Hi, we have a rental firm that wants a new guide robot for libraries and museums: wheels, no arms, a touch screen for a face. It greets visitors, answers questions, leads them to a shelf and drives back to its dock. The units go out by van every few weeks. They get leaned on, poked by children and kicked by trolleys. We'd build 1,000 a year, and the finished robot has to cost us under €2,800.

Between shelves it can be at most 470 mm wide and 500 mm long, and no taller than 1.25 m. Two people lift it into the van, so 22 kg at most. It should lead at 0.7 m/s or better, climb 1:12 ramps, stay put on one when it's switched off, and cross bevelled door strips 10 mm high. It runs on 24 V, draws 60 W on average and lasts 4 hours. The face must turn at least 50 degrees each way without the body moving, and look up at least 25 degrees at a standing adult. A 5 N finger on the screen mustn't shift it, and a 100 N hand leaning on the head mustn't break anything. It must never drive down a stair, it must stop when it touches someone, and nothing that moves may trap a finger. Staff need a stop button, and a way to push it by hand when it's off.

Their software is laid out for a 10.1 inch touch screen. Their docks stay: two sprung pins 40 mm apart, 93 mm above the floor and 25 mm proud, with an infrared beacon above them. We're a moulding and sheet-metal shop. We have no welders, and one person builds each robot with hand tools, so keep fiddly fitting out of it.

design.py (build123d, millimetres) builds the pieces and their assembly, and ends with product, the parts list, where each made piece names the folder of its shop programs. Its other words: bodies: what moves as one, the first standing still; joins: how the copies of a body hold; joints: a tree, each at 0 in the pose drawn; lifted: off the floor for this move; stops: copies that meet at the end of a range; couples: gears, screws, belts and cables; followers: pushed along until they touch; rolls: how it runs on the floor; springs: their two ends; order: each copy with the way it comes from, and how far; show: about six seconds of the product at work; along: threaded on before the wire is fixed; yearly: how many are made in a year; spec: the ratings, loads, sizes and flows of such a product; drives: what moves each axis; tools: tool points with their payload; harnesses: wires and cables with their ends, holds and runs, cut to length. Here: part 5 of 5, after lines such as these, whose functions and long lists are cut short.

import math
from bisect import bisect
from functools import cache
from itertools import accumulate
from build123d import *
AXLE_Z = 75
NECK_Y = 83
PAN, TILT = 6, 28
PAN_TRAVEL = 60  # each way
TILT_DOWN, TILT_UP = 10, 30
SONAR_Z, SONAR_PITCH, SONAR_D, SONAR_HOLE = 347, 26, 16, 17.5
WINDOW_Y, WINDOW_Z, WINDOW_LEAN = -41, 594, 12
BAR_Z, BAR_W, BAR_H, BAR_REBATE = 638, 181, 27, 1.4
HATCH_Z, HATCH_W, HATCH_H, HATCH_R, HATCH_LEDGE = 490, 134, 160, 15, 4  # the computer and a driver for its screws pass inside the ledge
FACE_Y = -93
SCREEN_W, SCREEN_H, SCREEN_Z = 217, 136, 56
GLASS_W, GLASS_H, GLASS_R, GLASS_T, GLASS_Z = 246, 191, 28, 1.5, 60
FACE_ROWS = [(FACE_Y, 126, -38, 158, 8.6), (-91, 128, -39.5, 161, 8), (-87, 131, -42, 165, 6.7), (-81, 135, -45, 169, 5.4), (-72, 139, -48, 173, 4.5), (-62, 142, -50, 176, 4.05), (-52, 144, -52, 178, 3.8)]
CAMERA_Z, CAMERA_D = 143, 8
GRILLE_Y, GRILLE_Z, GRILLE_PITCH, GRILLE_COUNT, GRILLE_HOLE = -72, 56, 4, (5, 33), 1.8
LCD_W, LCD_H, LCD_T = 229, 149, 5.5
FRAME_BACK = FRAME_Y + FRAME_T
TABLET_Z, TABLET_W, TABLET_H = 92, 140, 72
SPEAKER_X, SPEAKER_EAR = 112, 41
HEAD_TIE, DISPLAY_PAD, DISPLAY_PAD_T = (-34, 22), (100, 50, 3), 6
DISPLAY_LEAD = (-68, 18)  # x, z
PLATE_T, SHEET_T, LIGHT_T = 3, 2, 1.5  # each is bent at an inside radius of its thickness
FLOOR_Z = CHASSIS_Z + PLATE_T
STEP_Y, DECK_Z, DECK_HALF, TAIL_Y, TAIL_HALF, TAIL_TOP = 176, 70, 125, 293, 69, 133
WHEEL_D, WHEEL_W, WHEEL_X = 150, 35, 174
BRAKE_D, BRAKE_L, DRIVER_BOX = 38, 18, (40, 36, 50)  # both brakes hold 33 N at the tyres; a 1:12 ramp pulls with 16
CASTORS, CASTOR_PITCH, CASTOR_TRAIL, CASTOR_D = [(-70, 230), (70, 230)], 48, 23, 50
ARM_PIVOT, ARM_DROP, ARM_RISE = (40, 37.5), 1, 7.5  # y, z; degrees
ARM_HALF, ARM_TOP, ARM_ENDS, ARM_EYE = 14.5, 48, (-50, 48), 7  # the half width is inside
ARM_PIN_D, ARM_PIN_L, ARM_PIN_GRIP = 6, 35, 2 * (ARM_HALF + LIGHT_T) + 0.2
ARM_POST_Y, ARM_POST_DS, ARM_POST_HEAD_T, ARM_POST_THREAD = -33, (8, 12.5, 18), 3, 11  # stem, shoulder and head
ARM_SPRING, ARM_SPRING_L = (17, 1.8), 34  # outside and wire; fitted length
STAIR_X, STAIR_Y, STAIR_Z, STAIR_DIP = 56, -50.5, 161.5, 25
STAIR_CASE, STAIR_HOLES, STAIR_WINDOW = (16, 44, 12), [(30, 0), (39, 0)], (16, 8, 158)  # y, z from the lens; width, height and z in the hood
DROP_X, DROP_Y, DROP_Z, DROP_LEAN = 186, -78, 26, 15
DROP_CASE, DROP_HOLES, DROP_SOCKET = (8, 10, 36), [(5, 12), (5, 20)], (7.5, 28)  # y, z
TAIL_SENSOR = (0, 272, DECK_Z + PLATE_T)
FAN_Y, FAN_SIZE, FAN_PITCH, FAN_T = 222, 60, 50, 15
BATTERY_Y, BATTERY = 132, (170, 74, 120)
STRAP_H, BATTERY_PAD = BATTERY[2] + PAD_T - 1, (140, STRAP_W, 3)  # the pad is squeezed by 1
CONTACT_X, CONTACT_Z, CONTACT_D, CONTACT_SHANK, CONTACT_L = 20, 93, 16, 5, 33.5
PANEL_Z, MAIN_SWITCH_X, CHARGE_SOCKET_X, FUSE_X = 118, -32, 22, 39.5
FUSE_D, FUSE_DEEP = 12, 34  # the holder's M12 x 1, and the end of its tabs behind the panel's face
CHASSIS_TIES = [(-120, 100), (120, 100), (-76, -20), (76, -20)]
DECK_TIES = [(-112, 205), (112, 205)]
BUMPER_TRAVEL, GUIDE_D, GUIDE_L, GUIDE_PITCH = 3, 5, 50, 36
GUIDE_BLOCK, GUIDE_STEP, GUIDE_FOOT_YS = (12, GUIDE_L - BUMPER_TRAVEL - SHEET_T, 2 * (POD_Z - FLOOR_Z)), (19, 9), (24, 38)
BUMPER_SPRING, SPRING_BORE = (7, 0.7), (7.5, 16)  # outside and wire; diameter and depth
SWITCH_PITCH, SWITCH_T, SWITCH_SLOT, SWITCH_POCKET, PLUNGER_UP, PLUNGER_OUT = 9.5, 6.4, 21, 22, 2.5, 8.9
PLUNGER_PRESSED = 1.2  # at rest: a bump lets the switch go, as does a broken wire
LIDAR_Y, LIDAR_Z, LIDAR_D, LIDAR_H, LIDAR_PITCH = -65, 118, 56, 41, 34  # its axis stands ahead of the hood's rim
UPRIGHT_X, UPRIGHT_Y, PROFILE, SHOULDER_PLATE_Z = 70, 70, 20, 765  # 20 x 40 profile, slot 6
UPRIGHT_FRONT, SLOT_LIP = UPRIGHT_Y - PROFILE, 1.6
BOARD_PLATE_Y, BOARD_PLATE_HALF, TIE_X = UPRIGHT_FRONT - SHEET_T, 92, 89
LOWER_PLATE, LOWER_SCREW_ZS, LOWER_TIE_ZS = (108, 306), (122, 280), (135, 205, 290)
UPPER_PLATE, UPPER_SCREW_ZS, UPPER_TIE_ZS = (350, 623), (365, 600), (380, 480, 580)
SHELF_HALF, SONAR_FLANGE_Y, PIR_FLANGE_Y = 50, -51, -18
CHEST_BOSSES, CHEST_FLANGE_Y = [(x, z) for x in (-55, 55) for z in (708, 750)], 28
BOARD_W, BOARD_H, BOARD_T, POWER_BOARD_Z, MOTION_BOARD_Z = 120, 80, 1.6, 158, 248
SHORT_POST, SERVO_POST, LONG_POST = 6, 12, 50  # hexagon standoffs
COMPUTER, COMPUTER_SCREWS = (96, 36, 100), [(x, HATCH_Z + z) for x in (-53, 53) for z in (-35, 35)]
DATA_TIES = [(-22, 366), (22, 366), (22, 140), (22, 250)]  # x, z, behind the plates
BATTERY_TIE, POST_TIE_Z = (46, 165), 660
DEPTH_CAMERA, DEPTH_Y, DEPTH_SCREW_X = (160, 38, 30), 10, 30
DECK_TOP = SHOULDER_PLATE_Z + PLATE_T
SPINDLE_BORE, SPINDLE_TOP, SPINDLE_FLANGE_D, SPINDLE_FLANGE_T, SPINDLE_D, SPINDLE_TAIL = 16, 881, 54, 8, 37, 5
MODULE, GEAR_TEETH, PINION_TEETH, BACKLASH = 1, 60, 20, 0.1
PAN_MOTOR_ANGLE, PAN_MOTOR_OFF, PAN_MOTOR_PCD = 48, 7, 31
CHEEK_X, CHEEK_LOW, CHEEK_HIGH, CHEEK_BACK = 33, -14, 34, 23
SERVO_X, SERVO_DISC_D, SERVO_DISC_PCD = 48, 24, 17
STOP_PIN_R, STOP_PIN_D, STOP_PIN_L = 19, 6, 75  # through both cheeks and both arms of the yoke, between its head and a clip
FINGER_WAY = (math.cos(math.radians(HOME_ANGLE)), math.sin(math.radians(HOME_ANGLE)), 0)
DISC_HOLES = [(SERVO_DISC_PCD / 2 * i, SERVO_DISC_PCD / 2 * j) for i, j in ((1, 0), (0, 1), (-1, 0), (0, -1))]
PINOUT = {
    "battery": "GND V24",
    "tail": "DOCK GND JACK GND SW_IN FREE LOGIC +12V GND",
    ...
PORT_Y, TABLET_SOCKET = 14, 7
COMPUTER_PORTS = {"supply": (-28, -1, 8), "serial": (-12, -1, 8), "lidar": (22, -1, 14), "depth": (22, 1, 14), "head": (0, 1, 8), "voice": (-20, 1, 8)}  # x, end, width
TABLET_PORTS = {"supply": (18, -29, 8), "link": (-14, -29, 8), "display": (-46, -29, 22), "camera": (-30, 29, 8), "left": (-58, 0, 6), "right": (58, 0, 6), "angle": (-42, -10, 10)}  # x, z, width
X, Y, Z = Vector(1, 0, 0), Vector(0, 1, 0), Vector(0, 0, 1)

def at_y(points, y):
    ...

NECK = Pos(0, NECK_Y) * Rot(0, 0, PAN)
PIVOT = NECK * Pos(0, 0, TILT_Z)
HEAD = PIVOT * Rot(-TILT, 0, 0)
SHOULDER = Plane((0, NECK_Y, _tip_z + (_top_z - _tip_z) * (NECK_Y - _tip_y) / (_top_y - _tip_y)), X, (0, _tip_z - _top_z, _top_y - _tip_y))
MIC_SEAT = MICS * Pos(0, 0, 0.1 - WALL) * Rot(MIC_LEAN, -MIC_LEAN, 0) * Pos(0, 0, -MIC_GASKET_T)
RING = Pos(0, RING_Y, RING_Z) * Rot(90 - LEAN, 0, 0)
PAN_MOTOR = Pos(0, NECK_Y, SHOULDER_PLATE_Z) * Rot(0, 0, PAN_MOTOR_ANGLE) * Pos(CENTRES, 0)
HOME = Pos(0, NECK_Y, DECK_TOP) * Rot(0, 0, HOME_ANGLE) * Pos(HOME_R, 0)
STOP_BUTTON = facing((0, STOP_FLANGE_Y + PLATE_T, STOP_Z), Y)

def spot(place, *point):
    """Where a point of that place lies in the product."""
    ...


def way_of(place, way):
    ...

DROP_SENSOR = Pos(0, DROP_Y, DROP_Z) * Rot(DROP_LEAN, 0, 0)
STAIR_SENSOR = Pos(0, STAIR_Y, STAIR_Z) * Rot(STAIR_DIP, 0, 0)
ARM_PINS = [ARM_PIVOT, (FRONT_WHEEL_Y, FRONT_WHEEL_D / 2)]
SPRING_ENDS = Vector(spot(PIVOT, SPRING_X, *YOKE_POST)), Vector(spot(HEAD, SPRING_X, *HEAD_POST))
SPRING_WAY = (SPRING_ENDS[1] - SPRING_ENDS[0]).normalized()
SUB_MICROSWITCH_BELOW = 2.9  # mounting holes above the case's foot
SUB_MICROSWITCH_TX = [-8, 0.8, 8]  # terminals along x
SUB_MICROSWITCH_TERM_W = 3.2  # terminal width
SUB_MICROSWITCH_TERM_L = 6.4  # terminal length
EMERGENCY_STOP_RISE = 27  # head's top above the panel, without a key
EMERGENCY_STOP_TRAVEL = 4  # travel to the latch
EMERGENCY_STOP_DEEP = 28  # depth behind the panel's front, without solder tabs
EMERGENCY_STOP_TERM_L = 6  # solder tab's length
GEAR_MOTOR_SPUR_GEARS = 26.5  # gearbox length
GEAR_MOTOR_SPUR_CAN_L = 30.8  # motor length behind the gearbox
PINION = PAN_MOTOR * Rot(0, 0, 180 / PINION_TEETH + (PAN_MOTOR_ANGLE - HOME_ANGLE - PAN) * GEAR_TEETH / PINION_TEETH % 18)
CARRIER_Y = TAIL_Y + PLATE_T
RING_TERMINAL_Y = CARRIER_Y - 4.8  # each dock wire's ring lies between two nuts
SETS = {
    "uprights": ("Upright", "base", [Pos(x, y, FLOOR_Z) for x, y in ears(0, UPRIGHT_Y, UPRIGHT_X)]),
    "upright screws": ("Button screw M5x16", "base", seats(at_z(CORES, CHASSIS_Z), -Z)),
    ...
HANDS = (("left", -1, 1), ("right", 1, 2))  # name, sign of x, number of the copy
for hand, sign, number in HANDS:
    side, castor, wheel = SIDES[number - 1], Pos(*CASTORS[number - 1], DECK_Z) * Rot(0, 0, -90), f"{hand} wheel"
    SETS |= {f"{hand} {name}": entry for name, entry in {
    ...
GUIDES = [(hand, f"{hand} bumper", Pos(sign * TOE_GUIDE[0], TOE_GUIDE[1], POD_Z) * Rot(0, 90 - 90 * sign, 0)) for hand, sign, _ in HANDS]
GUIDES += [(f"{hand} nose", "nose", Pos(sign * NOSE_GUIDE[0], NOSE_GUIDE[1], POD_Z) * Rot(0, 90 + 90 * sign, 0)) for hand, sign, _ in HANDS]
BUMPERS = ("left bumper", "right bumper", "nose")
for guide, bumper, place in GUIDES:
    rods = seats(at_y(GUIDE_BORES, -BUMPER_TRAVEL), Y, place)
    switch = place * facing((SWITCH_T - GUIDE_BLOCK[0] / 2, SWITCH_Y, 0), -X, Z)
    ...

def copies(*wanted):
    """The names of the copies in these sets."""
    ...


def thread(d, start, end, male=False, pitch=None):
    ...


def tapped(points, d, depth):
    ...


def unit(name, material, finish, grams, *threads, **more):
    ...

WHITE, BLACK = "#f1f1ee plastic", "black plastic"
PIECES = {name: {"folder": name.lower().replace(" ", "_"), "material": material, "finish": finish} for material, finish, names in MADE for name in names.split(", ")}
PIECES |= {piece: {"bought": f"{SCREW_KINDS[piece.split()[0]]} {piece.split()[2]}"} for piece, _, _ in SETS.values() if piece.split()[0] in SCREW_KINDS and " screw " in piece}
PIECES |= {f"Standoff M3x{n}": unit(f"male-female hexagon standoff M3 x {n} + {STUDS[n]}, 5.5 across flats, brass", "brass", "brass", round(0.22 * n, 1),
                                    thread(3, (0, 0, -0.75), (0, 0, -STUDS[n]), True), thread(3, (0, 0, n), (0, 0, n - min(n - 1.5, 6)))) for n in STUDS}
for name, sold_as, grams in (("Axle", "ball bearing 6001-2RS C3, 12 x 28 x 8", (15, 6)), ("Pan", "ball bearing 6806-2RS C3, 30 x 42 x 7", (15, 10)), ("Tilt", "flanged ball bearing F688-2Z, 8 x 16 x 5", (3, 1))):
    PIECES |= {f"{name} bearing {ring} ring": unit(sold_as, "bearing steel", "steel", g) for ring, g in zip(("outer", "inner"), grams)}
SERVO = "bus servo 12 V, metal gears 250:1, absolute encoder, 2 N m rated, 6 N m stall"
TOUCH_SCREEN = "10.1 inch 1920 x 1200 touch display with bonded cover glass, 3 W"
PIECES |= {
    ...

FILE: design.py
    "Locking screw M5x12": unit("button head screw M5 x 12, 10.9, with thread-locking patch DIN 267-28", "alloy steel", "zinc steel", 2.6, thread(5, (0, 0, 0), (0, 0, -12), True)),
    "Lock nut M5": {"bought": "ISO7040 M5"},
    "Lock nut M6": {"bought": "ISO7040 M6"},
    "Lock nut M8": {"bought": "ISO7040 M8"},
    "Lock nut M3": {"bought": "ISO10511 M3"},
    "Lock nut M4": {"bought": "ISO10511 M4"},
    "Clinch nut M3": {"bought": "CLINCH M3"},
    "Clinch nut M5": {"bought": "CLINCH M5"},
    "Nut M4": {"bought": "ISO4032 M4"},
    "Washer M4": {"bought": "ISO7089 M4"},
    "Tilt servo case": unit(SERVO, "aluminium", "black paint", 105),
    "Tilt servo output": unit(SERVO, "aluminium", "aluminium", 7, *tapped(DISC_HOLES, 3, -4.5)),
    "Tablet board": unit("Android tablet main board with Wi-Fi, Bluetooth and amplifier, 12 V 6 W", "FR4", "#1d3f7a plastic", 75),
    "Speaker": unit("box speaker 70 x 26, 4 ohm 3 W, with leads", "ABS", BLACK, 32),
    "Face camera": unit("USB camera module 5 MP, 5 V 0.5 W", "FR4", "#26262b plastic", 3),
    "Face glass": unit(TOUCH_SCREEN, "glass", BLACK, 62),
    "Display": unit(TOUCH_SCREEN, "glass", "#c4e4f5 plastic", 260),  # one cover glass runs over screen and border
}

BODIES = {
    "base": [],
    "neck": ["Spindle-1", "Circlip-1", "Pan gear-1", "Gear pin-1", "Neck sleeve-1", "Pivot pin-1", "Pivot spacer-1", "Clutch shaft-1", "Clutch hub-1", "Clutch set screw-1", "Tilt magnet-1",
             "Tilt servo output-1", "Balance spring-1"],
    "pinion": ["Pan motor shaft-1", "Pan pinion-1", "Set screw-1"],
    "head": ["Left cheek-1", "Right cheek-1", "Head frame-1", "Tilt servo case-1", "Tilt stop pin-1", "Tilt angle sensor-1",
             "Tablet board-1", "Face camera-1", "Display pad-1", "Face glass-1", "Display-1", "Face shell-1", "Skull shell-1"],
    "stop button": ["Stop button head-1"],
    "left bumper": ["Left bumper-1"],
    "right bumper": ["Right bumper-1"],
    "nose": ["Nose-1"],
    "arm": ["Wheel arm-1"],
    "front wheel": ["Front wheel-1"],
}
for key, (_, body, _) in SETS.items():
    if body != "base":
        BODIES.setdefault(body, []).extend(copies(key))


# ======== Order of assembly
def put(names, way=None, travel=30):
    return {"put": names.split(", ") if isinstance(names, str) else names, **({"from": tuple(way), "travel": travel} if way else {})}


def fit(key, travel=20):
    """A set of screws, posts or nuts goes in along its own axis."""
    return put(copies(key), way_of(SETS[key][2][0], Z), travel)


def group(name, *steps):
    return {"group": name, "steps": list(steps)}


def bearing(name, number):
    return [f"{name} bearing outer ring-{number}", f"{name} bearing inner ring-{number}"]


def drive_steps(hand, sign, n):
    out = X * sign
    return [group(f"{hand} drive", put(f"Bearing block-{n}"), put(bearing("Axle", 2 * n - 1), -out, 55), put(f"Bearing spacer-{n}", out), put(bearing("Axle", 2 * n), out),
                  put(f"Axle-{n}", -out, 95), put(f"Coupling-{n}", -out, 40), put(f"Drive bracket-{n}", -out, 60), put(f"Drive motor-{n}, Drive motor shaft-{n}", -out),
                  fit(f"{hand} motor screws"), put(f"Key-{n}", Z), put(f"Wheel centre-{n}, Tyre-{n}", out, 40), put(f"Axle washer-{n}", out), fit(f"{hand} axle screw")),
            put(f"@{hand} drive", Z, 150), fit(f"{hand} foot screws"), fit(f"{hand} foot nuts", 10)]


def bumper_steps(bumper):
    """A bumper gets its guides on the bench, and slides on to the chassis with them."""
    guides = [(n, guide, place) for n, (guide, carried, place) in enumerate(GUIDES, 1) if carried == bumper]
    return [*(group(f"{guide} guide", put(f"Bumper guide-{n}"), put(f"Bumper switch-{n}, Bumper switch terminals-{n}, Bumper switch plunger-{n}", way_of(place, -X)),
                    fit(f"{guide} switch screws"), *([put(f"Toe stop-{n}", Z), fit(f"{guide} toe stop screws")] if bumper != "nose" else []),
                    put(f"Bumper spring-{n}", -Y)) for n, guide, place in guides),
            group(bumper, put(f"{bumper.capitalize()}-1"),
                  *(step for _, guide, _ in guides for step in (fit(f"{guide} inserts"), put(f"@{guide} guide", Y), fit(f"{guide} striker"), fit(f"{guide} guide screws", 60)))),
            put(f"@{bumper}", -Y, 80), *(fit(f"{guide} guide foot screws") for _, guide, _ in guides)]


ACROSS, BEHIND, AHEAD = (Vector(way_of(HEAD, way)) for way in (X, Y, -Y))
RING_WAY = Vector(way_of(RING, Z))
ORDER = [
    put("Chassis-1"),
    *(put(f"Castor plate-{n}, Castor fork-{n}, Castor wheel-{n}", -Z, 50) for n in (1, 2)), fit("castor screws"), fit("castor nuts"),
    group("wheel arm", put("Wheel arm-1"), put("Arm block-1, Front wheel-1", -Z), put(copies("arm pins"), -X, ARM_PIN_L + 5), put(copies("arm clips"), Z, 15)),
    put("@wheel arm", Z, 60), fit("arm block screws"), put("Arm spring-1", Z), put("Arm post-1", Z, 60), fit("arm post screw"),
    fit("floor sensor"), fit("floor sensor screws"),
    *(step for hand, sign, n in HANDS for step in (put(f"Drop sensor-{n}", X * sign), fit(f"{hand} drop sensor screws"))),
    put("Dock receiver-1", -Y), fit("dock receiver screws"), put("Main switch-1, Charge socket-1, Contact carrier-1", Y), fit("carrier screws"),
    put("Fuse holder-1", Y, 40), put("Fuse holder nut-1", -Y, 35),
    put(copies("contacts"), Y, 35), fit("contact washers", 10), fit("contact nuts", 10), fit("terminal washers", 10), put("Fan-1", Z), fit("fan screws", 25),
    fit("uprights"), fit("upright screws"), put(copies("slot nuts", "left loop nut", "right loop nut"), Z, SHOULDER_PLATE_Z), fit("gussets"), fit("gusset screws"), fit("gusset floor screws"), fit("gusset nuts"),
    put("Battery tray-1", Z), fit("tray screws"),
    *(step for hand in HANDS for step in drive_steps(*hand)),
    *(group(f"{name} shelf", put(f"{name.title()} shelf-1"), *pressed, put(copies("board posts")[some], -Y), put(copies("board post nuts")[some], Y, 8))
      for name, some, pressed in (("lower", slice(-2), []), ("upper", slice(-2, None), [fit("computer nuts", 5)]))),
    put("@lower shelf", Z, 60), put("@upper shelf", -Y), fit("shelf screws"), put("Depth camera-1", Z), fit("depth camera screws"),
    put("Power board-1, Motion board-1, Ultrasonic sensor-1, Presence sensor-1", -Y), fit("board screws"), put("Computer-1", Y, 50), fit("computer screws"),
    fit("back posts"), fit("upper shelf nuts", 8),
    group("lidar", put("Lidar bracket-1"), fit("lidar bracket nuts", 5), put("Lidar-1", Z), fit("lidar screws"), put("Lidar hood-1", Z, 50), fit("hood screws"),
          put(copies("stair sensors"), Y, 50), *(fit(f"{hand} stair sensor screws") for hand, _, _ in HANDS)),
    put("@lidar", Z, 60), fit("lidar bracket screws"), *(step for bumper in BUMPERS for step in bumper_steps(bumper)),
    group("spindle", put("Spindle-1"), put("Pan gear-1", -Z, 75), put("Gear pin-1", way_of(NECK, FINGER_WAY))),
    group("housing", put("Pan housing-1"), put(bearing("Pan", 1), Z), put(bearing("Pan", 2), -Z)),
    group("pan unit", put("Shoulder plate-1"), put("Stop button body-1, Stop button head-1", Y, 40), put("Stop button nut-1", -Y), put("Stop button contacts-1", -Y), put("@housing", Z, 40), fit("housing screws"),
          put("Pan motor-1, Pan motor shaft-1", -Z), fit("pan motor screws"), put("@spindle", Z, 50), put("Circlip-1", -Z, 10), put("Pan pinion-1", Z), put("Set screw-1", way_of(PINION, X), 10),
          fit("stop posts", 10), fit("stop post screws"), put("Home switch-1", way_of(HOME, X)), fit("home switch screws")),
    put("@pan unit", Z, 90), fit("shoulder screws"), fit("terminal nuts", 10),
    put("Battery-1", Z, 60), put("Battery pad-1", Z), put("Battery strap-1", Z, 130), fit("strap screws", 160),
    group("ring", put("Light ring-1"), put("Centre disc-1", RING_WAY), put("Light board-1", -RING_WAY), fit("light board screws")),
    group("chest", put("Chest panel-1"), put("Camera window-1", -Y), put("@ring", RING_WAY), put("Microphone gasket-1", -SHOULDER.z_dir), put("Microphone array-1", -SHOULDER.z_dir)),
    {"put": ["@chest"], "path": [(0, 0, 75), (0, -60, 90)]}, fit("chest screws", 200), put("Collar-1", Z, 75),
    group("front", put("Front shell-1"), put("Sensor window-1", Y)), put("@front", -Y, 190), fit("front screws", 250), fit("lug screws"),
    put("Neck sleeve-1", Z, 40), fit("sleeve screws"),
    group("servo", put("Tilt servo case-1, Tilt servo output-1"), put("Clutch shaft-1", -ACROSS), fit("servo disc screws")),
    group("right pivot", put("Right cheek-1"), put(bearing("Tilt", 2), ACROSS), fit("servo posts"), fit("servo post nuts", 8), put("@servo", ACROSS, 50), fit("servo screws"),
          put("Clutch hub-1", -ACROSS, 40), put("Clutch set screw-1", Z, 12),
          *(put(name, -ACROSS) for name in ("Clutch lining-1", "Yoke arm-2", "Clutch lining-2", "Clutch plate-1", *copies("disc springs"), "Lock nut M8-1"))),
    group("left arm", put("Yoke arm-1"), fit("yoke post", 10)),
    group("left pivot", put("Left cheek-1"), put(bearing("Tilt", 1), -ACROSS), fit("head post", 10), fit("angle sensor posts"), fit("angle sensor nuts", 8),
          put("Pivot pin-1", -ACROSS, 45), put("Pivot spacer-1", ACROSS), put("@left arm", ACROSS), put("Lock nut M8-2", ACROSS),
          put("Tilt magnet-1", -ACROSS), put("Tilt angle sensor-1", -ACROSS), fit("angle sensor screws")),
    group("head frame", put("Head frame-1"), put("@left pivot", BEHIND), put("@right pivot", BEHIND), fit("cheek screws"),
          put("Tilt stop pin-1", -ACROSS, STOP_PIN_L + 5), put(copies("stop pin clip"), way_of(HEAD, Z), 15), put("Balance spring-1", way_of(HEAD, Z), 12),
          fit("tablet posts"), fit("tablet post nuts", 8), put("Tablet board-1, Speaker-1, Speaker-2, Face camera-1", BEHIND),
          fit("tablet screws"), fit("speaker screws"), fit("speaker nuts", 8), fit("camera screws"), put("Display pad-1", AHEAD)),
    put("@head frame", Z, 90), fit("yoke screws", 100), fit("skull posts"), fit("skull post nuts", 8),
    group("face", put("Face shell-1"), put("Face glass-1, Display-1", AHEAD)), put("@face", AHEAD, 80), fit("face screws"),
    {"put": ["Skull shell-1"], "path": [tuple(BEHIND * 40), way_of(NECK, (0, 120, 15))]}, fit("skull screws", 50),
    group("rear", put("Rear shell-1"), put("Pod cover-1", -X), put("Pod cover-2", X)), put("@rear", Y, 420), fit("rear screws", 50), put("Service hatch-1", Y, 50), fit("hatch screws", 50),
    *(step for hand, _, _ in HANDS for step in (fit(f"{hand} loop spacer", 50), fit(f"{hand} carry loop"), fit(f"{hand} loop screw", 60))),
]


# ======== Wiring
# Rails:  24 V from the battery through the slow 10 A fuse in the tail, which is drawn to isolate the pack. The dock contacts and the socket charge it through diodes, 3 A.
#         Logic, 24 V 3 A, behind the main switch. From it 12 V 3 A, the brakes' 0.5 A (power board) and 5 V (motion board). The boards' fuses reset themselves.
#         Motors, 24 V 8.4 A, through two 16 A relays in series, whose coils the stop button opens. From it 12 V 3 A for the neck (motion board).
# Stop:   the button drops both relays, and with its second contact lets the wheel brakes close; so do switching off and a flat pack. Freeing it starts nothing:
#         after a reset on the screen the controller checks both rest contacts (REST), raises RUN, waits for the rail to charge (V_MOT), and raises GO and RELEASE.
#         For a drop, an obstacle or a bump it raises HALT, and the drivers brake. The main switch's third position lifts only the brakes, to push the robot.
# Loads:  wheel motors with their drivers, encoders and brakes: motor rail, 3.5 A each at peak torque, drive leads.
#         pan motor (DRV8870, 1.5 A), its encoder, home switch, light ring, ultrasonic and presence sensors: motion board, shoulder harness.
#         tilt servo (neck rail, 1 A), computer (12 V 1.5 A), tablet board (12 V 1 A), stop button: column harness.
#         fan (12 V), main switch, dock contacts, charge socket: tail harness.
#         drop sensors, tail floor sensor, bumper switches, dock receiver: motion board, floor harness. Stair sensors: motion board, stair lead.
#         lidar, depth camera and microphones: USB of the computer. Display, face camera, speakers and tilt angle sensor: tablet board.
def socket(board, ref):
    return {"board": f"{board} board-1", "ref": ref}


def end(copy, by, point, out, place=Location(), row=None, **more):
    return {"on": copy, "by": by, "at": spot(place, *point), "out": way_of(place, out), **({"row": way_of(place, row)} if row else {}), **more}


def computer_port(name, by):
    x, way, _ = COMPUTER_PORTS[name]
    return end("Computer-1", by, (x, UPRIGHT_FRONT + PORT_Y, HATCH_Z + way * (COMPUTER[2] / 2 + 1)), Z * way, row=X)


def tablet_port(name, by):
    x, z, _ = TABLET_PORTS[name]
    return end("Tablet board-1", by, (x, FRAME_BACK + SHORT_POST + TABLET_SOCKET, TABLET_Z + z), Y, HEAD, X)


def switch_tabs(n, guide):
    """The common and the normally open tab; the wires leave by the pocket's open side."""
    common, normally_open, _ = SUB_MICROSWITCH_TX
    eyes = ((common + normally_open) / 2, 2.2 - SUB_MICROSWITCH_BELOW - SUB_MICROSWITCH_TERM_L, (SWITCH_T + SUB_MICROSWITCH_TERM_W) / 2)
    return end(f"Bumper switch terminals-{n}", "solder", eyes, Z, SETS[f"{guide} switch"][2][0], X, pitch=normally_open - common)


def tie(copy, point, along, place=Location()):
    return {"tie": copy, "at": spot(place, *point), "along": way_of(place, along)}


def shelf_tie(x, z, r):
    """On the front of a shelf's edge, or behind its middle, round a bundle of radius r."""
    return tie("Lower shelf-1" if z < LOWER_PLATE[1] else "Upper shelf-1", (x, BOARD_PLATE_Y - r if abs(x) == TIE_X else UPRIGHT_FRONT + r, z), Z)


def edge_ties(sign, r):
    return {f"edge{k}": shelf_tie(sign * TIE_X, z, r) for k, z in enumerate(LOWER_TIE_ZS + UPPER_TIE_ZS, 1)}


def only(holds, *names):
    return {name: holds[name] for name in names}


def wires(start, pinout, *leads):
    """From a socket's pins in turn. Each lead: where its wires end, their size, their colours and their amps."""
    cores = [(to, f"{size} {colour}", amps) for ends, size, colours, amps in leads for to, colour in zip(ends.split(), colours.split())]
    used = [(pin, net) for pin, net in enumerate(PINOUT.get(pinout, pinout).split(), 1) if net != "-"]
    return [[net, f"{start}.{pin}", *core] for (pin, net), core in zip(used, cores)]


def lead(name, size, colours, amps=0.05):
    return " ".join(f"{name}.{k}" for k in range(1, len(colours.split()) + 1)), size, colours, amps


def loom(conductors, *ready_made):
    """The cores that go to one end share a jacket."""
    jackets = {}
    for net, start, to, size, amps in conductors:
        if size.startswith(CORE):
            (first, first_pin), (last, last_pin) = start.split("."), to.split(".")
            jackets.setdefault((first, last), []).append([net, first_pin, last_pin, size.split()[-1], amps])
    cables = [{"kind": f"{len(cores)}x{CORE} cable", "d": JACKET_D[len(cores)], "from": first, "to": last, "cores": cores} for (first, last), cores in jackets.items()]
    return {"wires": [wire for wire in conductors if not wire[3].startswith(CORE)], "cables": [*cables, *ready_made]}


def usb(start, to, amps, d=3.5, kind="USB cable"):
    return {"kind": kind, "d": d, "from": start, "to": to, "amps": amps}


WIRED, CHEST_ON, HEAD_WIRED = copies("shoulder screws")[-1], "Collar-1", copies("yoke screws")[-1]
SIGNAL, THREE = "AWG26", "red black yellow"
CORE, JACKET_D = "0.08", {2: 2.3, 3: 2.4, 4: 2.6, 6: 3.2}  # thin-walled sensor cable: mm2, and its diameter by the number of cores
PACK_PLUG, HEAVY = (5, 160, 182), "AWG16 silicone"
HARNESSES = [
    {"name": "Battery lead", "after": copies("strap screws")[-1],
     "ends": {"board": socket("Power", "J1"), "plug": {"by": "XT30", "at": PACK_PLUG, "out": (1, 0, 0), "row": (0, 1, 0), "mates": "Pack lead.plug"},
              "fuse": end("Fuse holder-1", "spade 4.8", (FUSE_X, CARRIER_Y - FUSE_DEEP, PANEL_Z), -Y, row=X, pitch=7)},
     "holds": {"back": shelf_tie(*BATTERY_TIE, 3), "fork": {"at": (48, 195, 158), "along": (0, 1, -0.6)},
               "strap": {"by": "tape", "on": "Battery strap-1", "at": (55, BATTERY_Y, FLOOR_Z + 2 * LIGHT_T + STRAP_H + 3), "along": (0, 1, 0)}},
     "runs": [["board", 145, (34, 14, 112), (38, 48, 98), (44, 60, 125), "back", 120, (48, 75, 195), "strap", 70, "fork", 75, "fuse"], ["plug", 65, "fork"]],
     "wires": [*wires("board", "battery", ("plug.1 fuse.2", HEAVY, "black red", 10)), ["BAT", "plug.2", "fuse.1", f"{HEAVY} red", 10]]},
    {"name": "Pack lead", "after": copies("strap screws")[-1],
     "ends": {"plug": {"by": "XT30", "at": PACK_PLUG, "out": (-1, 0, 0), "row": (0, 1, 0), "mates": "Battery lead.plug"},
              "pack": end("Battery-1", "lead", (-40, PACK_PLUG[1], FLOOR_Z + LIGHT_T + BATTERY[2]), Z, row=Y)},
     "runs": [["plug", 55, "pack"]],
     "wires": wires("plug", "GND BAT", lead("pack", HEAVY, "black red", 10))},

    {"name": "Motor rail", "after": WIRED,
     "ends": {"power": socket("Power", "J4"), "motion": socket("Motion", "J1")},
     "runs": [["power", 60, (27, 10, 202), "motion"]],
     "wires": wires("power", "motor rail", lead("motion", HEAVY, "red black", 8.4))},
    {"name": "Logic rail", "after": WIRED,
     "ends": {"power": socket("Power", "J5"), "motion": socket("Motion", "J2")},
     "runs": [["power", 60, (0, 18, 205), "motion"]],
     "wires": wires("power", "logic rail", lead("motion", "AWG24", "red orange white grey yellow green blue violet", 0.2))},
    *({"name": f"{hand.title()} drive lead", "after": WIRED,
       "ends": {"board": socket("Motion", f"J{2 + n}"), "motor": end(f"Drive motor-{n}", "lead", (sign * 58, 4, AXLE_Z + DRIVER_BOX[0]), Z, row=X)},
       "runs": [{"via": ["board", 135, "motor"], "cover": "braid"}],
       **loom(wires("board", f"{hand} drive", ("motor.1", "AWG20", "red", 3.5), ("motor.2 motor.3 motor.4", CORE, "blue white grey", 0.01),
                    ("motor.5", "AWG20", "black", 3.5), ("motor.6 motor.7", CORE, "yellow green", 0.01), ("motor.8", CORE, "orange", 0.1)))} for hand, sign, n in HANDS),
    {"name": "Stair lead", "after": copies("lidar bracket screws")[-1],
     "ends": {"board": socket("Motion", "J10"), **{f"stair{n}": end(f"Stair sensor-{n}", "JST GH 3", (sign * STAIR_X, STAIR_CASE[1], 0), Y, STAIR_SENSOR, X) for _, sign, n in HANDS}},
     "holds": {"fork": {"at": (-48, 4, 212), "along": (0.5, -0.5, -1)}},
     "runs": [["board", 40, "fork", 40, "stair1"], ["fork", 120, (0, -8, 196), "stair2"]],
     **loom(wires("board", "stairs", *(lead(f"stair{n}", CORE, THREE) for n in (1, 2))))},
    {"name": "Tail", "after": WIRED,
     "ends": {"board": socket("Power", "J2"),
              "fan": end("Fan-1", "lead", (-FAN_SIZE / 2, FAN_Y + 15, DECK_Z + PLATE_T + 10), -X, row=Y),
              "switch": end("Main switch-1", "spade 4.8", (MAIN_SWITCH_X, CARRIER_Y - 17, PANEL_Z), -Y, row=X, pitch=7),
              "jack": end("Charge socket-1", "solder", (CHARGE_SOCKET_X, CARRIER_Y - 13, PANEL_Z), -Y, row=X, pitch=4),
              **{hand: end(f"Charge contact-{n}", "ring M4", (sign * CONTACT_X, RING_TERMINAL_Y, CONTACT_Z), X * -sign, row=-Y) for hand, sign, n in HANDS}},
     "holds": {**only(edge_ties(-1, 2.8), "edge1"), "floor": tie("Chassis-1", (*CHASSIS_TIES[0], FLOOR_Z + 2.8), Y), "deck": tie("Chassis-1", (*DECK_TIES[0], DECK_Z + PLATE_T + 2.8), Y),
               "fork": {"at": (-62, 244, 104), "along": (1, 0.3, 0.2)}},
     "runs": [["board", 80, (-72, 22, 158), (-TIE_X, 40, 155), "edge1", 145, (-112, 55, 60), "floor", 125, (-118, 168, 74), "deck", 80, "fork", 45, "switch"],
              ["deck", 105, "fan"], ["fork", 100, (-4, 264, 100), "left"], ["fork", 110, (0, 256, 98), "right"], ["fork", 115, (4, 250, 124), "jack"]],
     "wires": wires("board", "tail", ("left.1 right.1", "AWG22", "red black", 2), lead("jack", "AWG22", "red black", 2),
                    ("switch.2 switch.3 switch.1", "AWG22", "red blue orange", 2), lead("fan", "AWG22", "red black", 0.15))},
    {"name": "Floor", "after": WIRED,
     "ends": {"board": socket("Motion", "J6"),
              **{f"drop{n}": end(f"Drop sensor-{n}", "JST ZH 3", (sign * DROP_X, *DROP_SOCKET), X * -sign, DROP_SENSOR, Z) for _, sign, n in HANDS},
              "drop3": end("Floor sensor-1", "JST PH 3", (0, 0, 9), Z, Pos(*TAIL_SENSOR), X),
              "dock": end("Dock receiver-1", "JST PH 3", (0, TAIL_Y - 9, PANEL_Z), -Y, row=X, keyed="a black housing"),
              **{f"bump{n}": switch_tabs(n, guide) for n, (guide, _, _) in enumerate(GUIDES, 1)}},
     "holds": {**only(edge_ties(1, 3.9), "edge1", "edge2"), "floor": tie("Chassis-1", (*CHASSIS_TIES[1], FLOOR_Z + 2.5), Y), "deck": tie("Chassis-1", (*DECK_TIES[1], DECK_Z + PLATE_T + 2.5), Y),
               **{f"front{n}": tie("Chassis-1", (*CHASSIS_TIES[n + 1], FLOOR_Z + 2.5), Y) for n in (1, 2)},
               **{f"apron{n}": {"by": "tape", "on": "Chassis-1", "at": (sign * 94, -40, FLOOR_Z + 2), "along": (sign, 0, 0)} for _, sign, n in HANDS},
               **{f"toe{n}": {"by": "tape", "on": "Chassis-1", "at": (sign * 160, -72, FLOOR_Z + 1.4), "along": (1, 0, 0)} for _, sign, n in HANDS},
               "fork": {"at": (40, 266, 102), "along": (-1, 0, 0)},
               **{name: {"by": "tape", "on": "Chassis-1", "at": (x, y, FLOOR_Z + 2), "along": (1, 0, 0)} for name, x, y in (("cross", 62, 15), ("middle", 0, 66))}},
     "runs": [{"via": ["board", 80, (76, 22, 238), "edge2", 71, "edge1"], "cover": "braid"}, ["edge1", 145, (112, 55, 60), "floor", 125, (118, 168, 74), "deck", 110, "fork", 55, "dock"], ["fork", 55, "drop3"],
              ["edge1", 150, (92, 38, 60), (88, 16, 36), "front2"], ["edge1", 135, (92, 38, 60), (82, 16, 36), "cross", 88, "middle", 125, (-50, 15, 34), "front1"],
              *(run for _, sign, n in HANDS for run in ([f"front{n}", 32, f"apron{n}", 85, (sign * 130, -44, 35), (sign * 140, -58, 34), (sign * 148, -69, 34), f"toe{n}", 39, f"drop{n}"],
                                                        [f"apron{n}", 70, f"bump{n}"], [f"front{n}", 65, f"bump{n + 2}"]))],
     **loom([*wires("board", "floor", *(lead(name, CORE, THREE) for name in ("drop1", "drop2", "drop3", "dock")), *((f"bump{n}.1 bump{n + 2}.2", SIGNAL, "white black", 0.01) for n in (1, 2))),
             *([f"LOOP{n}", f"bump{n}.2", f"bump{n + 2}.1", f"{SIGNAL} blue", 0.01] for n in (1, 2))])},  # toe and nose in series on each side
    {"name": "Shoulder", "after": WIRED,
     "ends": {"board": socket("Motion", "J7"), "sensors": socket("Motion", "J8"), "ring": socket("Light", "J1"),
              "serial": computer_port("serial", "JST PH 3"), "scan": computer_port("lidar", "USB-A"),
              "lidar": end("Lidar-1", "micro USB", (0, LIDAR_Y + LIDAR_D / 2, LIDAR_Z + 8), Y, row=X),
              "sonar": end("Ultrasonic sensor-1", "JST PH 4", (0, SONAR_FLANGE_Y - SHORT_POST + 2.25, SONAR_Z + 15), Z, row=X),
              "presence": end("Presence sensor-1", "JST PH 3", (0, PIR_FLANGE_Y - SHORT_POST - BOARD_T - 2.25, WINDOW_Z - 12), -Z, row=X),
              "pan": end("Pan motor-1", "JST PH 6", (PAN_MOTOR_OFF, -12, -GEAR_MOTOR_SPUR_GEARS - GEAR_MOTOR_SPUR_CAN_L - 4.1), -Z, PAN_MOTOR, X),
              "home": end("Home switch-1", "JST PH 3", (5, 0, 12), X, HOME, Z)},
     "holds": {**only(edge_ties(1, 4), "edge3"), **only(edge_ties(1, 3.3), "edge4", "edge5", "edge6"),
               "back1": shelf_tie(*DATA_TIES[2], 2), "back2": shelf_tie(*DATA_TIES[3], 2), "back3": shelf_tie(*DATA_TIES[1], 2.5),
               "shelf": {"by": "tape", "on": "Lower shelf-1", "at": (25, -10, LOWER_PLATE[1] + 1.5), "along": (-1, -1, 0)},
               "post": tie("Upright-2", (UPRIGHT_X - PROFILE / 2 - 3, UPRIGHT_Y, POST_TIE_Z), Z),
               "flange": {"by": "tape", "on": "Shoulder plate-1", "at": (0, CHEST_FLANGE_Y + PLATE_T + 1.4, SHOULDER_PLATE_Z - 10), "along": (1, 0, 0)}},
     "runs": [["board", 130, (45, 14, 268), (TIE_X - 4, 36, 268), "edge3", 91, "edge4", 101, "edge5", 101, "edge6", 110, (58, 40, 632), "post", 70, "pan"],
              ["sensors", 90, (60, 22, 276), (TIE_X - 4, 38, 272), "edge3", 100, "shelf", 105, (6, -38, 370), "sonar"],
              ["edge3", 115, (55, 44, 325), (30, 56, 340), "back3", 85, "serial"], ["edge6", 150, (50, 10, 552), "presence"],
              ["post", 135, "ring"], ["post", 140, (35, 40, 740), "flange", 115, (-69, 41, 764), "home"],
              ["lidar", 144, (12, 40, 99), (18, 58, 110), "back1", 111, "back2", 117, "back3", 53, "scan"]],
     **loom([*wires("board", "shoulder", ("pan.1 pan.2", "AWG24", "red white", 1.5), ("pan.3 pan.4 pan.5 pan.6", CORE, "blue black yellow green", 0.02),
                    lead("home", CORE, THREE), lead("ring", CORE, "red white", 0.2)),
             *wires("sensors", "sensors", lead("serial", CORE, "green white black"), lead("sonar", CORE, "red yellow green black"), lead("presence", CORE, "red yellow black"))],
            usb("scan", "lidar", 0.4))},
    {"name": "Column", "after": WIRED,
     "ends": {"board": socket("Power", "J3"), "neck": socket("Motion", "J5"), "computer": computer_port("supply", "JST XH 2"), "data": computer_port("head", "USB-C"),
              "stop": end("Stop button contacts-1", "solder", (-5.8, 0, -EMERGENCY_STOP_DEEP - 4), -X, STOP_BUTTON, Y, pitch=13.3),
              "brakes": end("Stop button contacts-1", "solder", (4.4, 0, -EMERGENCY_STOP_DEEP - EMERGENCY_STOP_TERM_L), -Z, STOP_BUTTON, Y, pitch=13.3),
              "tablet": tablet_port("supply", "JST XH 2") | {"after": HEAD_WIRED}, "link": tablet_port("link", "JST GH 4") | {"after": HEAD_WIRED},
              "servo": end("Tilt servo case-1", "JST EH 3", (SERVO_X + 20, -35, 0), -Y, HEAD, Z, after=HEAD_WIRED)},
     "holds": {**only(edge_ties(-1, 3), "edge2", "edge3", "edge4", "edge5", "edge6"), "back": shelf_tie(*DATA_TIES[0], 1.6),
               "post": tie("Upright-1", (PROFILE / 2 - UPRIGHT_X + 3, UPRIGHT_Y, POST_TIE_Z), Z),
               "cheek": tie("Right cheek-1", (CHEEK_X - 3, *HEAD_TIE), Z - Y, HEAD) | {"after": HEAD_WIRED}},
     "runs": [["board", 75, (-74, 22, 178), "edge2", 86, "edge3", 91, "edge4", 101, "edge5", 101, "edge6", 110, (-58, 40, 632), "post", 125, (-40, 112, 725), "stop"],
              ["post", 135, (-10, 98, 710), "brakes"],
              ["neck", 70, (-74, 24, 264), "edge3", 115, (-55, 44, 325), (-30, 56, 340), "back", 75, "computer"],
              ["data", 125, "post"], {"via": ["post", 365, (0, NECK_Y, 745), (0, NECK_Y, SPINDLE_TOP), spot(PIVOT, 8, -20, -12), "cheek"], "cover": "braid"},  # twists in the hollow spindle
              ["cheek", 55, "tablet"], ["cheek", 85, spot(HEAD, 8, -40, 56), "link"], {"via": ["cheek", 100, spot(HEAD, 48, -58, 42), "servo"], "cover": "braid"}],
     "wires": [*wires("board", "column", lead("stop", "AWG22", "red orange", 0.1), lead("brakes", "AWG24", "blue violet", 0.2),
                      lead("computer", "AWG22", "red black", 1.5), lead("tablet", "AWG24 silicone", "red black", 1)),
               *wires("neck", "servo", lead("servo", "AWG24 silicone", "black red yellow", 1))],
     "cables": [usb("data", "link", 0.1, 2.8, "USB robot cable")]},
    {"name": "Depth camera lead", "after": WIRED,
     "ends": {"port": computer_port("depth", "USB-A"), "camera": end("Depth camera-1", "lead", (COMPUTER_PORTS["depth"][0], DEPTH_Y + DEPTH_CAMERA[1] / 2, BAR_Z), Y)},
     "runs": [["port", 95, "camera"]], "cables": [usb("port", "camera", 0.5)]},
    {"name": "Microphone lead", "after": CHEST_ON,
     "ends": {"port": computer_port("voice", "USB-C"), "array": end("Microphone array-1", "JST GH 4", (-13.5, 0, -BOARD_T - 4.5), -Z, MIC_SEAT, Y)},
     "holds": {"post": tie("Upright-1", (-UPRIGHT_X, UPRIGHT_Y + PROFILE + 1.6, POST_TIE_Z + 20), Z)},
     "runs": [["port", 150, (-50, 92, 630), "post", 145, (-87, 82, SHOULDER_PLATE_Z), "array"]], "cables": [usb("port", "array", 0.1, 2.8)]},
    {"name": "Display lead", "after": "@face",
     "ends": {"port": tablet_port("display", "JST SH 20"), "panel": end("Display-1", "lead", at_y([DISPLAY_LEAD], FACE_Y + GLASS_T + LCD_T)[0], Y, HEAD)},
     "runs": [["port", 90, "panel"]], "cables": [{"kind": "20x0.03 screened cable", "d": 3.2, "from": "port", "to": "panel", "amps": 0.3}]},
    {"name": "Face camera lead", "after": HEAD_WIRED,
     "ends": {"port": tablet_port("camera", "JST SH 4"), "camera": end("Face camera-1", "JST SH 4", (0, FRAME_BACK + BOARD_T + 4, CAMERA_Z), Y, HEAD, X)},
     "runs": [{"via": ["port", 50, "camera"], "cover": "twisted"}], "wires": wires("port", "VBUS D- D+ GND", lead("camera", "AWG28", "red white green black", 0.1))},
    {"name": "Angle sensor lead", "after": HEAD_WIRED,
     "ends": {"port": tablet_port("angle", "JST PH 4"), "sensor": end("Tilt angle sensor-1", "JST PH 4", (-SERVO_X - BOARD_T - 2.25, 0, 10), Z, HEAD, Y)},
     "runs": [["port", 110, "sensor"]], **loom(wires("port", "+3V3 SDA SCL GND", lead("sensor", CORE, "red white green black", 0.01)))},
    *({"name": f"{hand.title()} speaker lead", "after": HEAD_WIRED,
       "ends": {"port": tablet_port(hand, "JST PH 2"), "speaker": end(f"Speaker-{n}", "lead", (sign * (SPEAKER_X - 4), FRAME_BACK + 20, GRILLE_Z + 25), X * -sign, HEAD, Z)},
       "runs": [{"via": ["port", 60, "speaker"], "cover": "twisted"}], "wires": wires("port", f"SOUND{n}+ SOUND{n}-", lead("speaker", SIGNAL, "red black", 0.9))} for hand, sign, n in HANDS),
]

product = {
    "name": "Library guide robot",
    "yearly": 1000,
    "pieces": PIECES,
    "bodies": BODIES,
    "joins": [
        *([f"Axle bearing outer ring-{k}", f"Bearing block-{(k + 1) // 2}", "press"] for k in range(1, 5)),
        *([f"Pan bearing outer ring-{k}", "Pan housing-1", "press"] for k in (1, 2)),
        *([f"Tilt bearing outer ring-{n}", f"{hand.title()} cheek-1", "press"] for hand, _, n in HANDS),
        *([f"Coupling-{k}", f"{shaft}-{k}", "clamp"] for k in (1, 2) for shaft in ("Axle", "Drive motor shaft")),
        *([insert, f"{bumper.capitalize()}-1", "press"] for guide, bumper, _ in GUIDES for insert in copies(f"{guide} inserts")),  # pressed in hot
        *([nut, "Lidar bracket-1", "press"] for nut in copies("lidar bracket nuts")),
        *([nut, "Upper shelf-1", "press"] for nut in copies("computer nuts")),
        *([clip, pin, "snap"] for clip, pin in zip(copies("arm clips", "stop pin clip"), [*copies("arm pins"), "Tilt stop pin-1"])),
        ["Gear pin-1", "Spindle-1", "press"], ["Spring post-1", "Yoke arm-1", "press"], ["Spring post-2", "Left cheek-1", "press"],
        ["Main switch-1", "Chassis-1", "snap"],
        ["Pod cover-1", "Rear shell-1", "glue"], ["Pod cover-2", "Rear shell-1", "glue"], ["Camera window-1", "Chest panel-1", "glue"], ["Sensor window-1", "Front shell-1", "glue"],
        ["Light ring-1", "Chest panel-1", "glue"], ["Centre disc-1", "Light ring-1", "glue"], ["Collar-1", "Chest panel-1", "glue"],
        ["Microphone gasket-1", "Chest panel-1", "glue"], ["Microphone array-1", "Microphone gasket-1", "glue"],
        ["Tilt magnet-1", "Pivot pin-1", "glue"], ["Face glass-1", "Face shell-1", "glue"], ["Display pad-1", "Head frame-1", "glue"], ["Battery pad-1", "Battery strap-1", "glue"],
    ],
    "joints": [
        {"name": "pan", "type": "hinge", "on": "base", "moves": "neck", "at": (0, NECK_Y, DECK_TOP), "axis": (0, 0, 1), "range": [-PAN_TRAVEL - PAN, PAN_TRAVEL - PAN]},
        {"name": "tilt", "type": "hinge", "on": "neck", "moves": "head", "at": spot(PIVOT, 0, 0), "axis": tuple(-ACROSS), "range": [-TILT_DOWN - TILT, TILT_UP - TILT]},
        {"name": "pinion", "type": "hinge", "on": "base", "moves": "pinion", "at": spot(PAN_MOTOR, 0, 0), "axis": (0, 0, 1)},
        {"name": "stop button", "type": "slide", "on": "base", "moves": "stop button", "at": spot(STOP_BUTTON, 0, 0, EMERGENCY_STOP_RISE), "axis": (0, -1, 0), "range": [0, EMERGENCY_STOP_TRAVEL]},
        *(joint for (hand, sign, _), (x, y) in zip(HANDS, CASTORS) for joint in (
            {"name": f"{hand} wheel", "type": "hinge", "on": "base", "moves": f"{hand} wheel", "at": (sign * WHEEL_X, 0, AXLE_Z), "axis": (1, 0, 0)},
            {"name": f"{hand} swivel", "type": "hinge", "on": "base", "moves": f"{hand} fork", "at": (x, y, DECK_Z), "axis": (0, 0, 1)},
            {"name": f"{hand} castor", "type": "hinge", "on": f"{hand} fork", "moves": f"{hand} castor", "at": (x, y + CASTOR_TRAIL, CASTOR_D / 2), "axis": (1, 0, 0)})),
        {"name": "arm", "type": "hinge", "on": "base", "moves": "arm", "at": (0, *ARM_PIVOT), "axis": (-1, 0, 0), "range": [-ARM_DROP, ARM_RISE], "lifted": True},
        {"name": "front wheel", "type": "hinge", "on": "arm", "moves": "front wheel", "at": (0, *ARM_PINS[1]), "axis": (1, 0, 0)},
        *({"name": bumper, "type": "slide", "on": "base", "moves": bumper, "at": spot(place, 0, GUIDE_BLOCK[1] / 2), "axis": (0, 1, 0), "range": [0, BUMPER_TRAVEL]} for _, bumper, place in GUIDES[:3]),
        *({"name": f"{guide} plunger", "type": "slide", "on": "base", "moves": f"{guide} plunger", "at": spot(SETS[f"{guide} plunger"][2][0], -PLUNGER_UP, PLUNGER_OUT, SWITCH_T / 2),
           "axis": (0, 1, 0), "range": [0, PLUNGER_PRESSED]} for guide, _, _ in GUIDES),
    ],
    "couples": [{"follows": "pinion", "drive": "pan", "ratio": -GEAR_TEETH / PINION_TEETH, "between": ["Pan pinion-1", "Pan gear-1"]}],
    "followers": [{"joint": f"{guide} plunger", "between": [f"Bumper switch plunger-{n}", f"Bumper striker-{n}"], "toward": 1} for n, (guide, _, _) in enumerate(GUIDES, 1)],
    "stops": [{"joint": "arm", "at": -ARM_DROP, "between": ["Wheel arm-1", "Chassis-1"]}, {"joint": "arm", "at": ARM_RISE, "between": ["Wheel arm-1", "Arm post-1"]},
              *(stop for n, bumper in enumerate(BUMPERS, 1) for stop in ({"joint": bumper, "at": 0, "between": [f"Bumper striker-{n}", f"Bumper guide-{n}"]},
                                                                         {"joint": bumper, "at": BUMPER_TRAVEL, "between": [f"{bumper.capitalize()}-1", f"Bumper guide-{n}"]}))],
    "springs": [{"copy": "Balance spring-1", "from": ["neck", tuple(SPRING_ENDS[0] + SPRING_WAY * 3)], "to": ["head", tuple(SPRING_ENDS[1] - SPRING_WAY * 3)]},
                {"copy": "Arm spring-1", "from": ["arm", (0, ARM_POST_Y, ARM_TOP)], "to": ["base", (0, ARM_POST_Y, ARM_TOP + ARM_SPRING_L)]},
                *({"copy": f"Bumper spring-{n}", "from": [bumper, spot(place, 0, -BUMPER_TRAVEL)], "to": ["base", spot(place, 0, SPRING_BORE[1])]} for n, (_, bumper, place) in enumerate(GUIDES, 1))],
    "drives": [
        *({"joint": f"{hand} wheel", "by": [f"Drive motor-{n}", f"Drive motor shaft-{n}"], "rated": 3.6, "peak": 4.5, "speed": 612, "brake": True} for hand, _, n in HANDS),  # 0.8 m/s
        {"joint": "pan", "by": ["Pan motor-1", "Pan motor shaft-1"], "rated": 1.9, "peak": 3, "speed": 60, "brake": False},
        {"joint": "tilt", "by": ["Tilt servo case-1", "Tilt servo output-1"], "rated": 2, "peak": 2.5, "speed": 30, "brake": False},  # the clutch slips at the peak; its shaft counts as part of the neck
    ],
    "tools": [{"on": "Display-1", "at": spot(HEAD, 0, FACE_Y, SCREEN_Z), "payload_kg": 0}],
    "rolls": {"along": (0, -1, 0), "wheels": [*(wheel for hand, _, n in HANDS for wheel in ([f"{hand} wheel", f"Tyre-{n}"], [f"{hand} castor", f"Castor wheel-{n}"])),
                                              ["front wheel", "Front wheel-1"]]},
    "harnesses": HARNESSES,
    "order": ORDER,
    "show": [
        {"move": {"roll": 300}, "seconds": 1.2},
        {"light": True, "seconds": 0.3},
        {"move": {"tilt": -TILT - 5}, "seconds": 1.1},
        {"move": {"tilt": -8, "pan": -45}, "seconds": 1},
        {"move": {"pan": 40}, "seconds": 1.5},
        {"move": {"roll": 750, "pan": 0, "tilt": 0}, "seconds": 1.5},
    ],
    "spec": {"grams": 20200, "size": [415, None, 1130], "volts": 24, "watts": 60, "run_hours": 4,
             "loads": [{"on": "Display-1", "newtons": 5, "way": tuple(BEHIND), "at": spot(HEAD, 0, FACE_Y, SCREEN_Z + SCREEN_H / 2 - 5)},  # a touch
                       {"on": "Face shell-1", "newtons": 100, "way": (0, 0, -1), "at": spot(HEAD, 0, FACE_ROWS[-2][0], FACE_ROWS[-2][3])}]},  # a hand that leans on the head
}
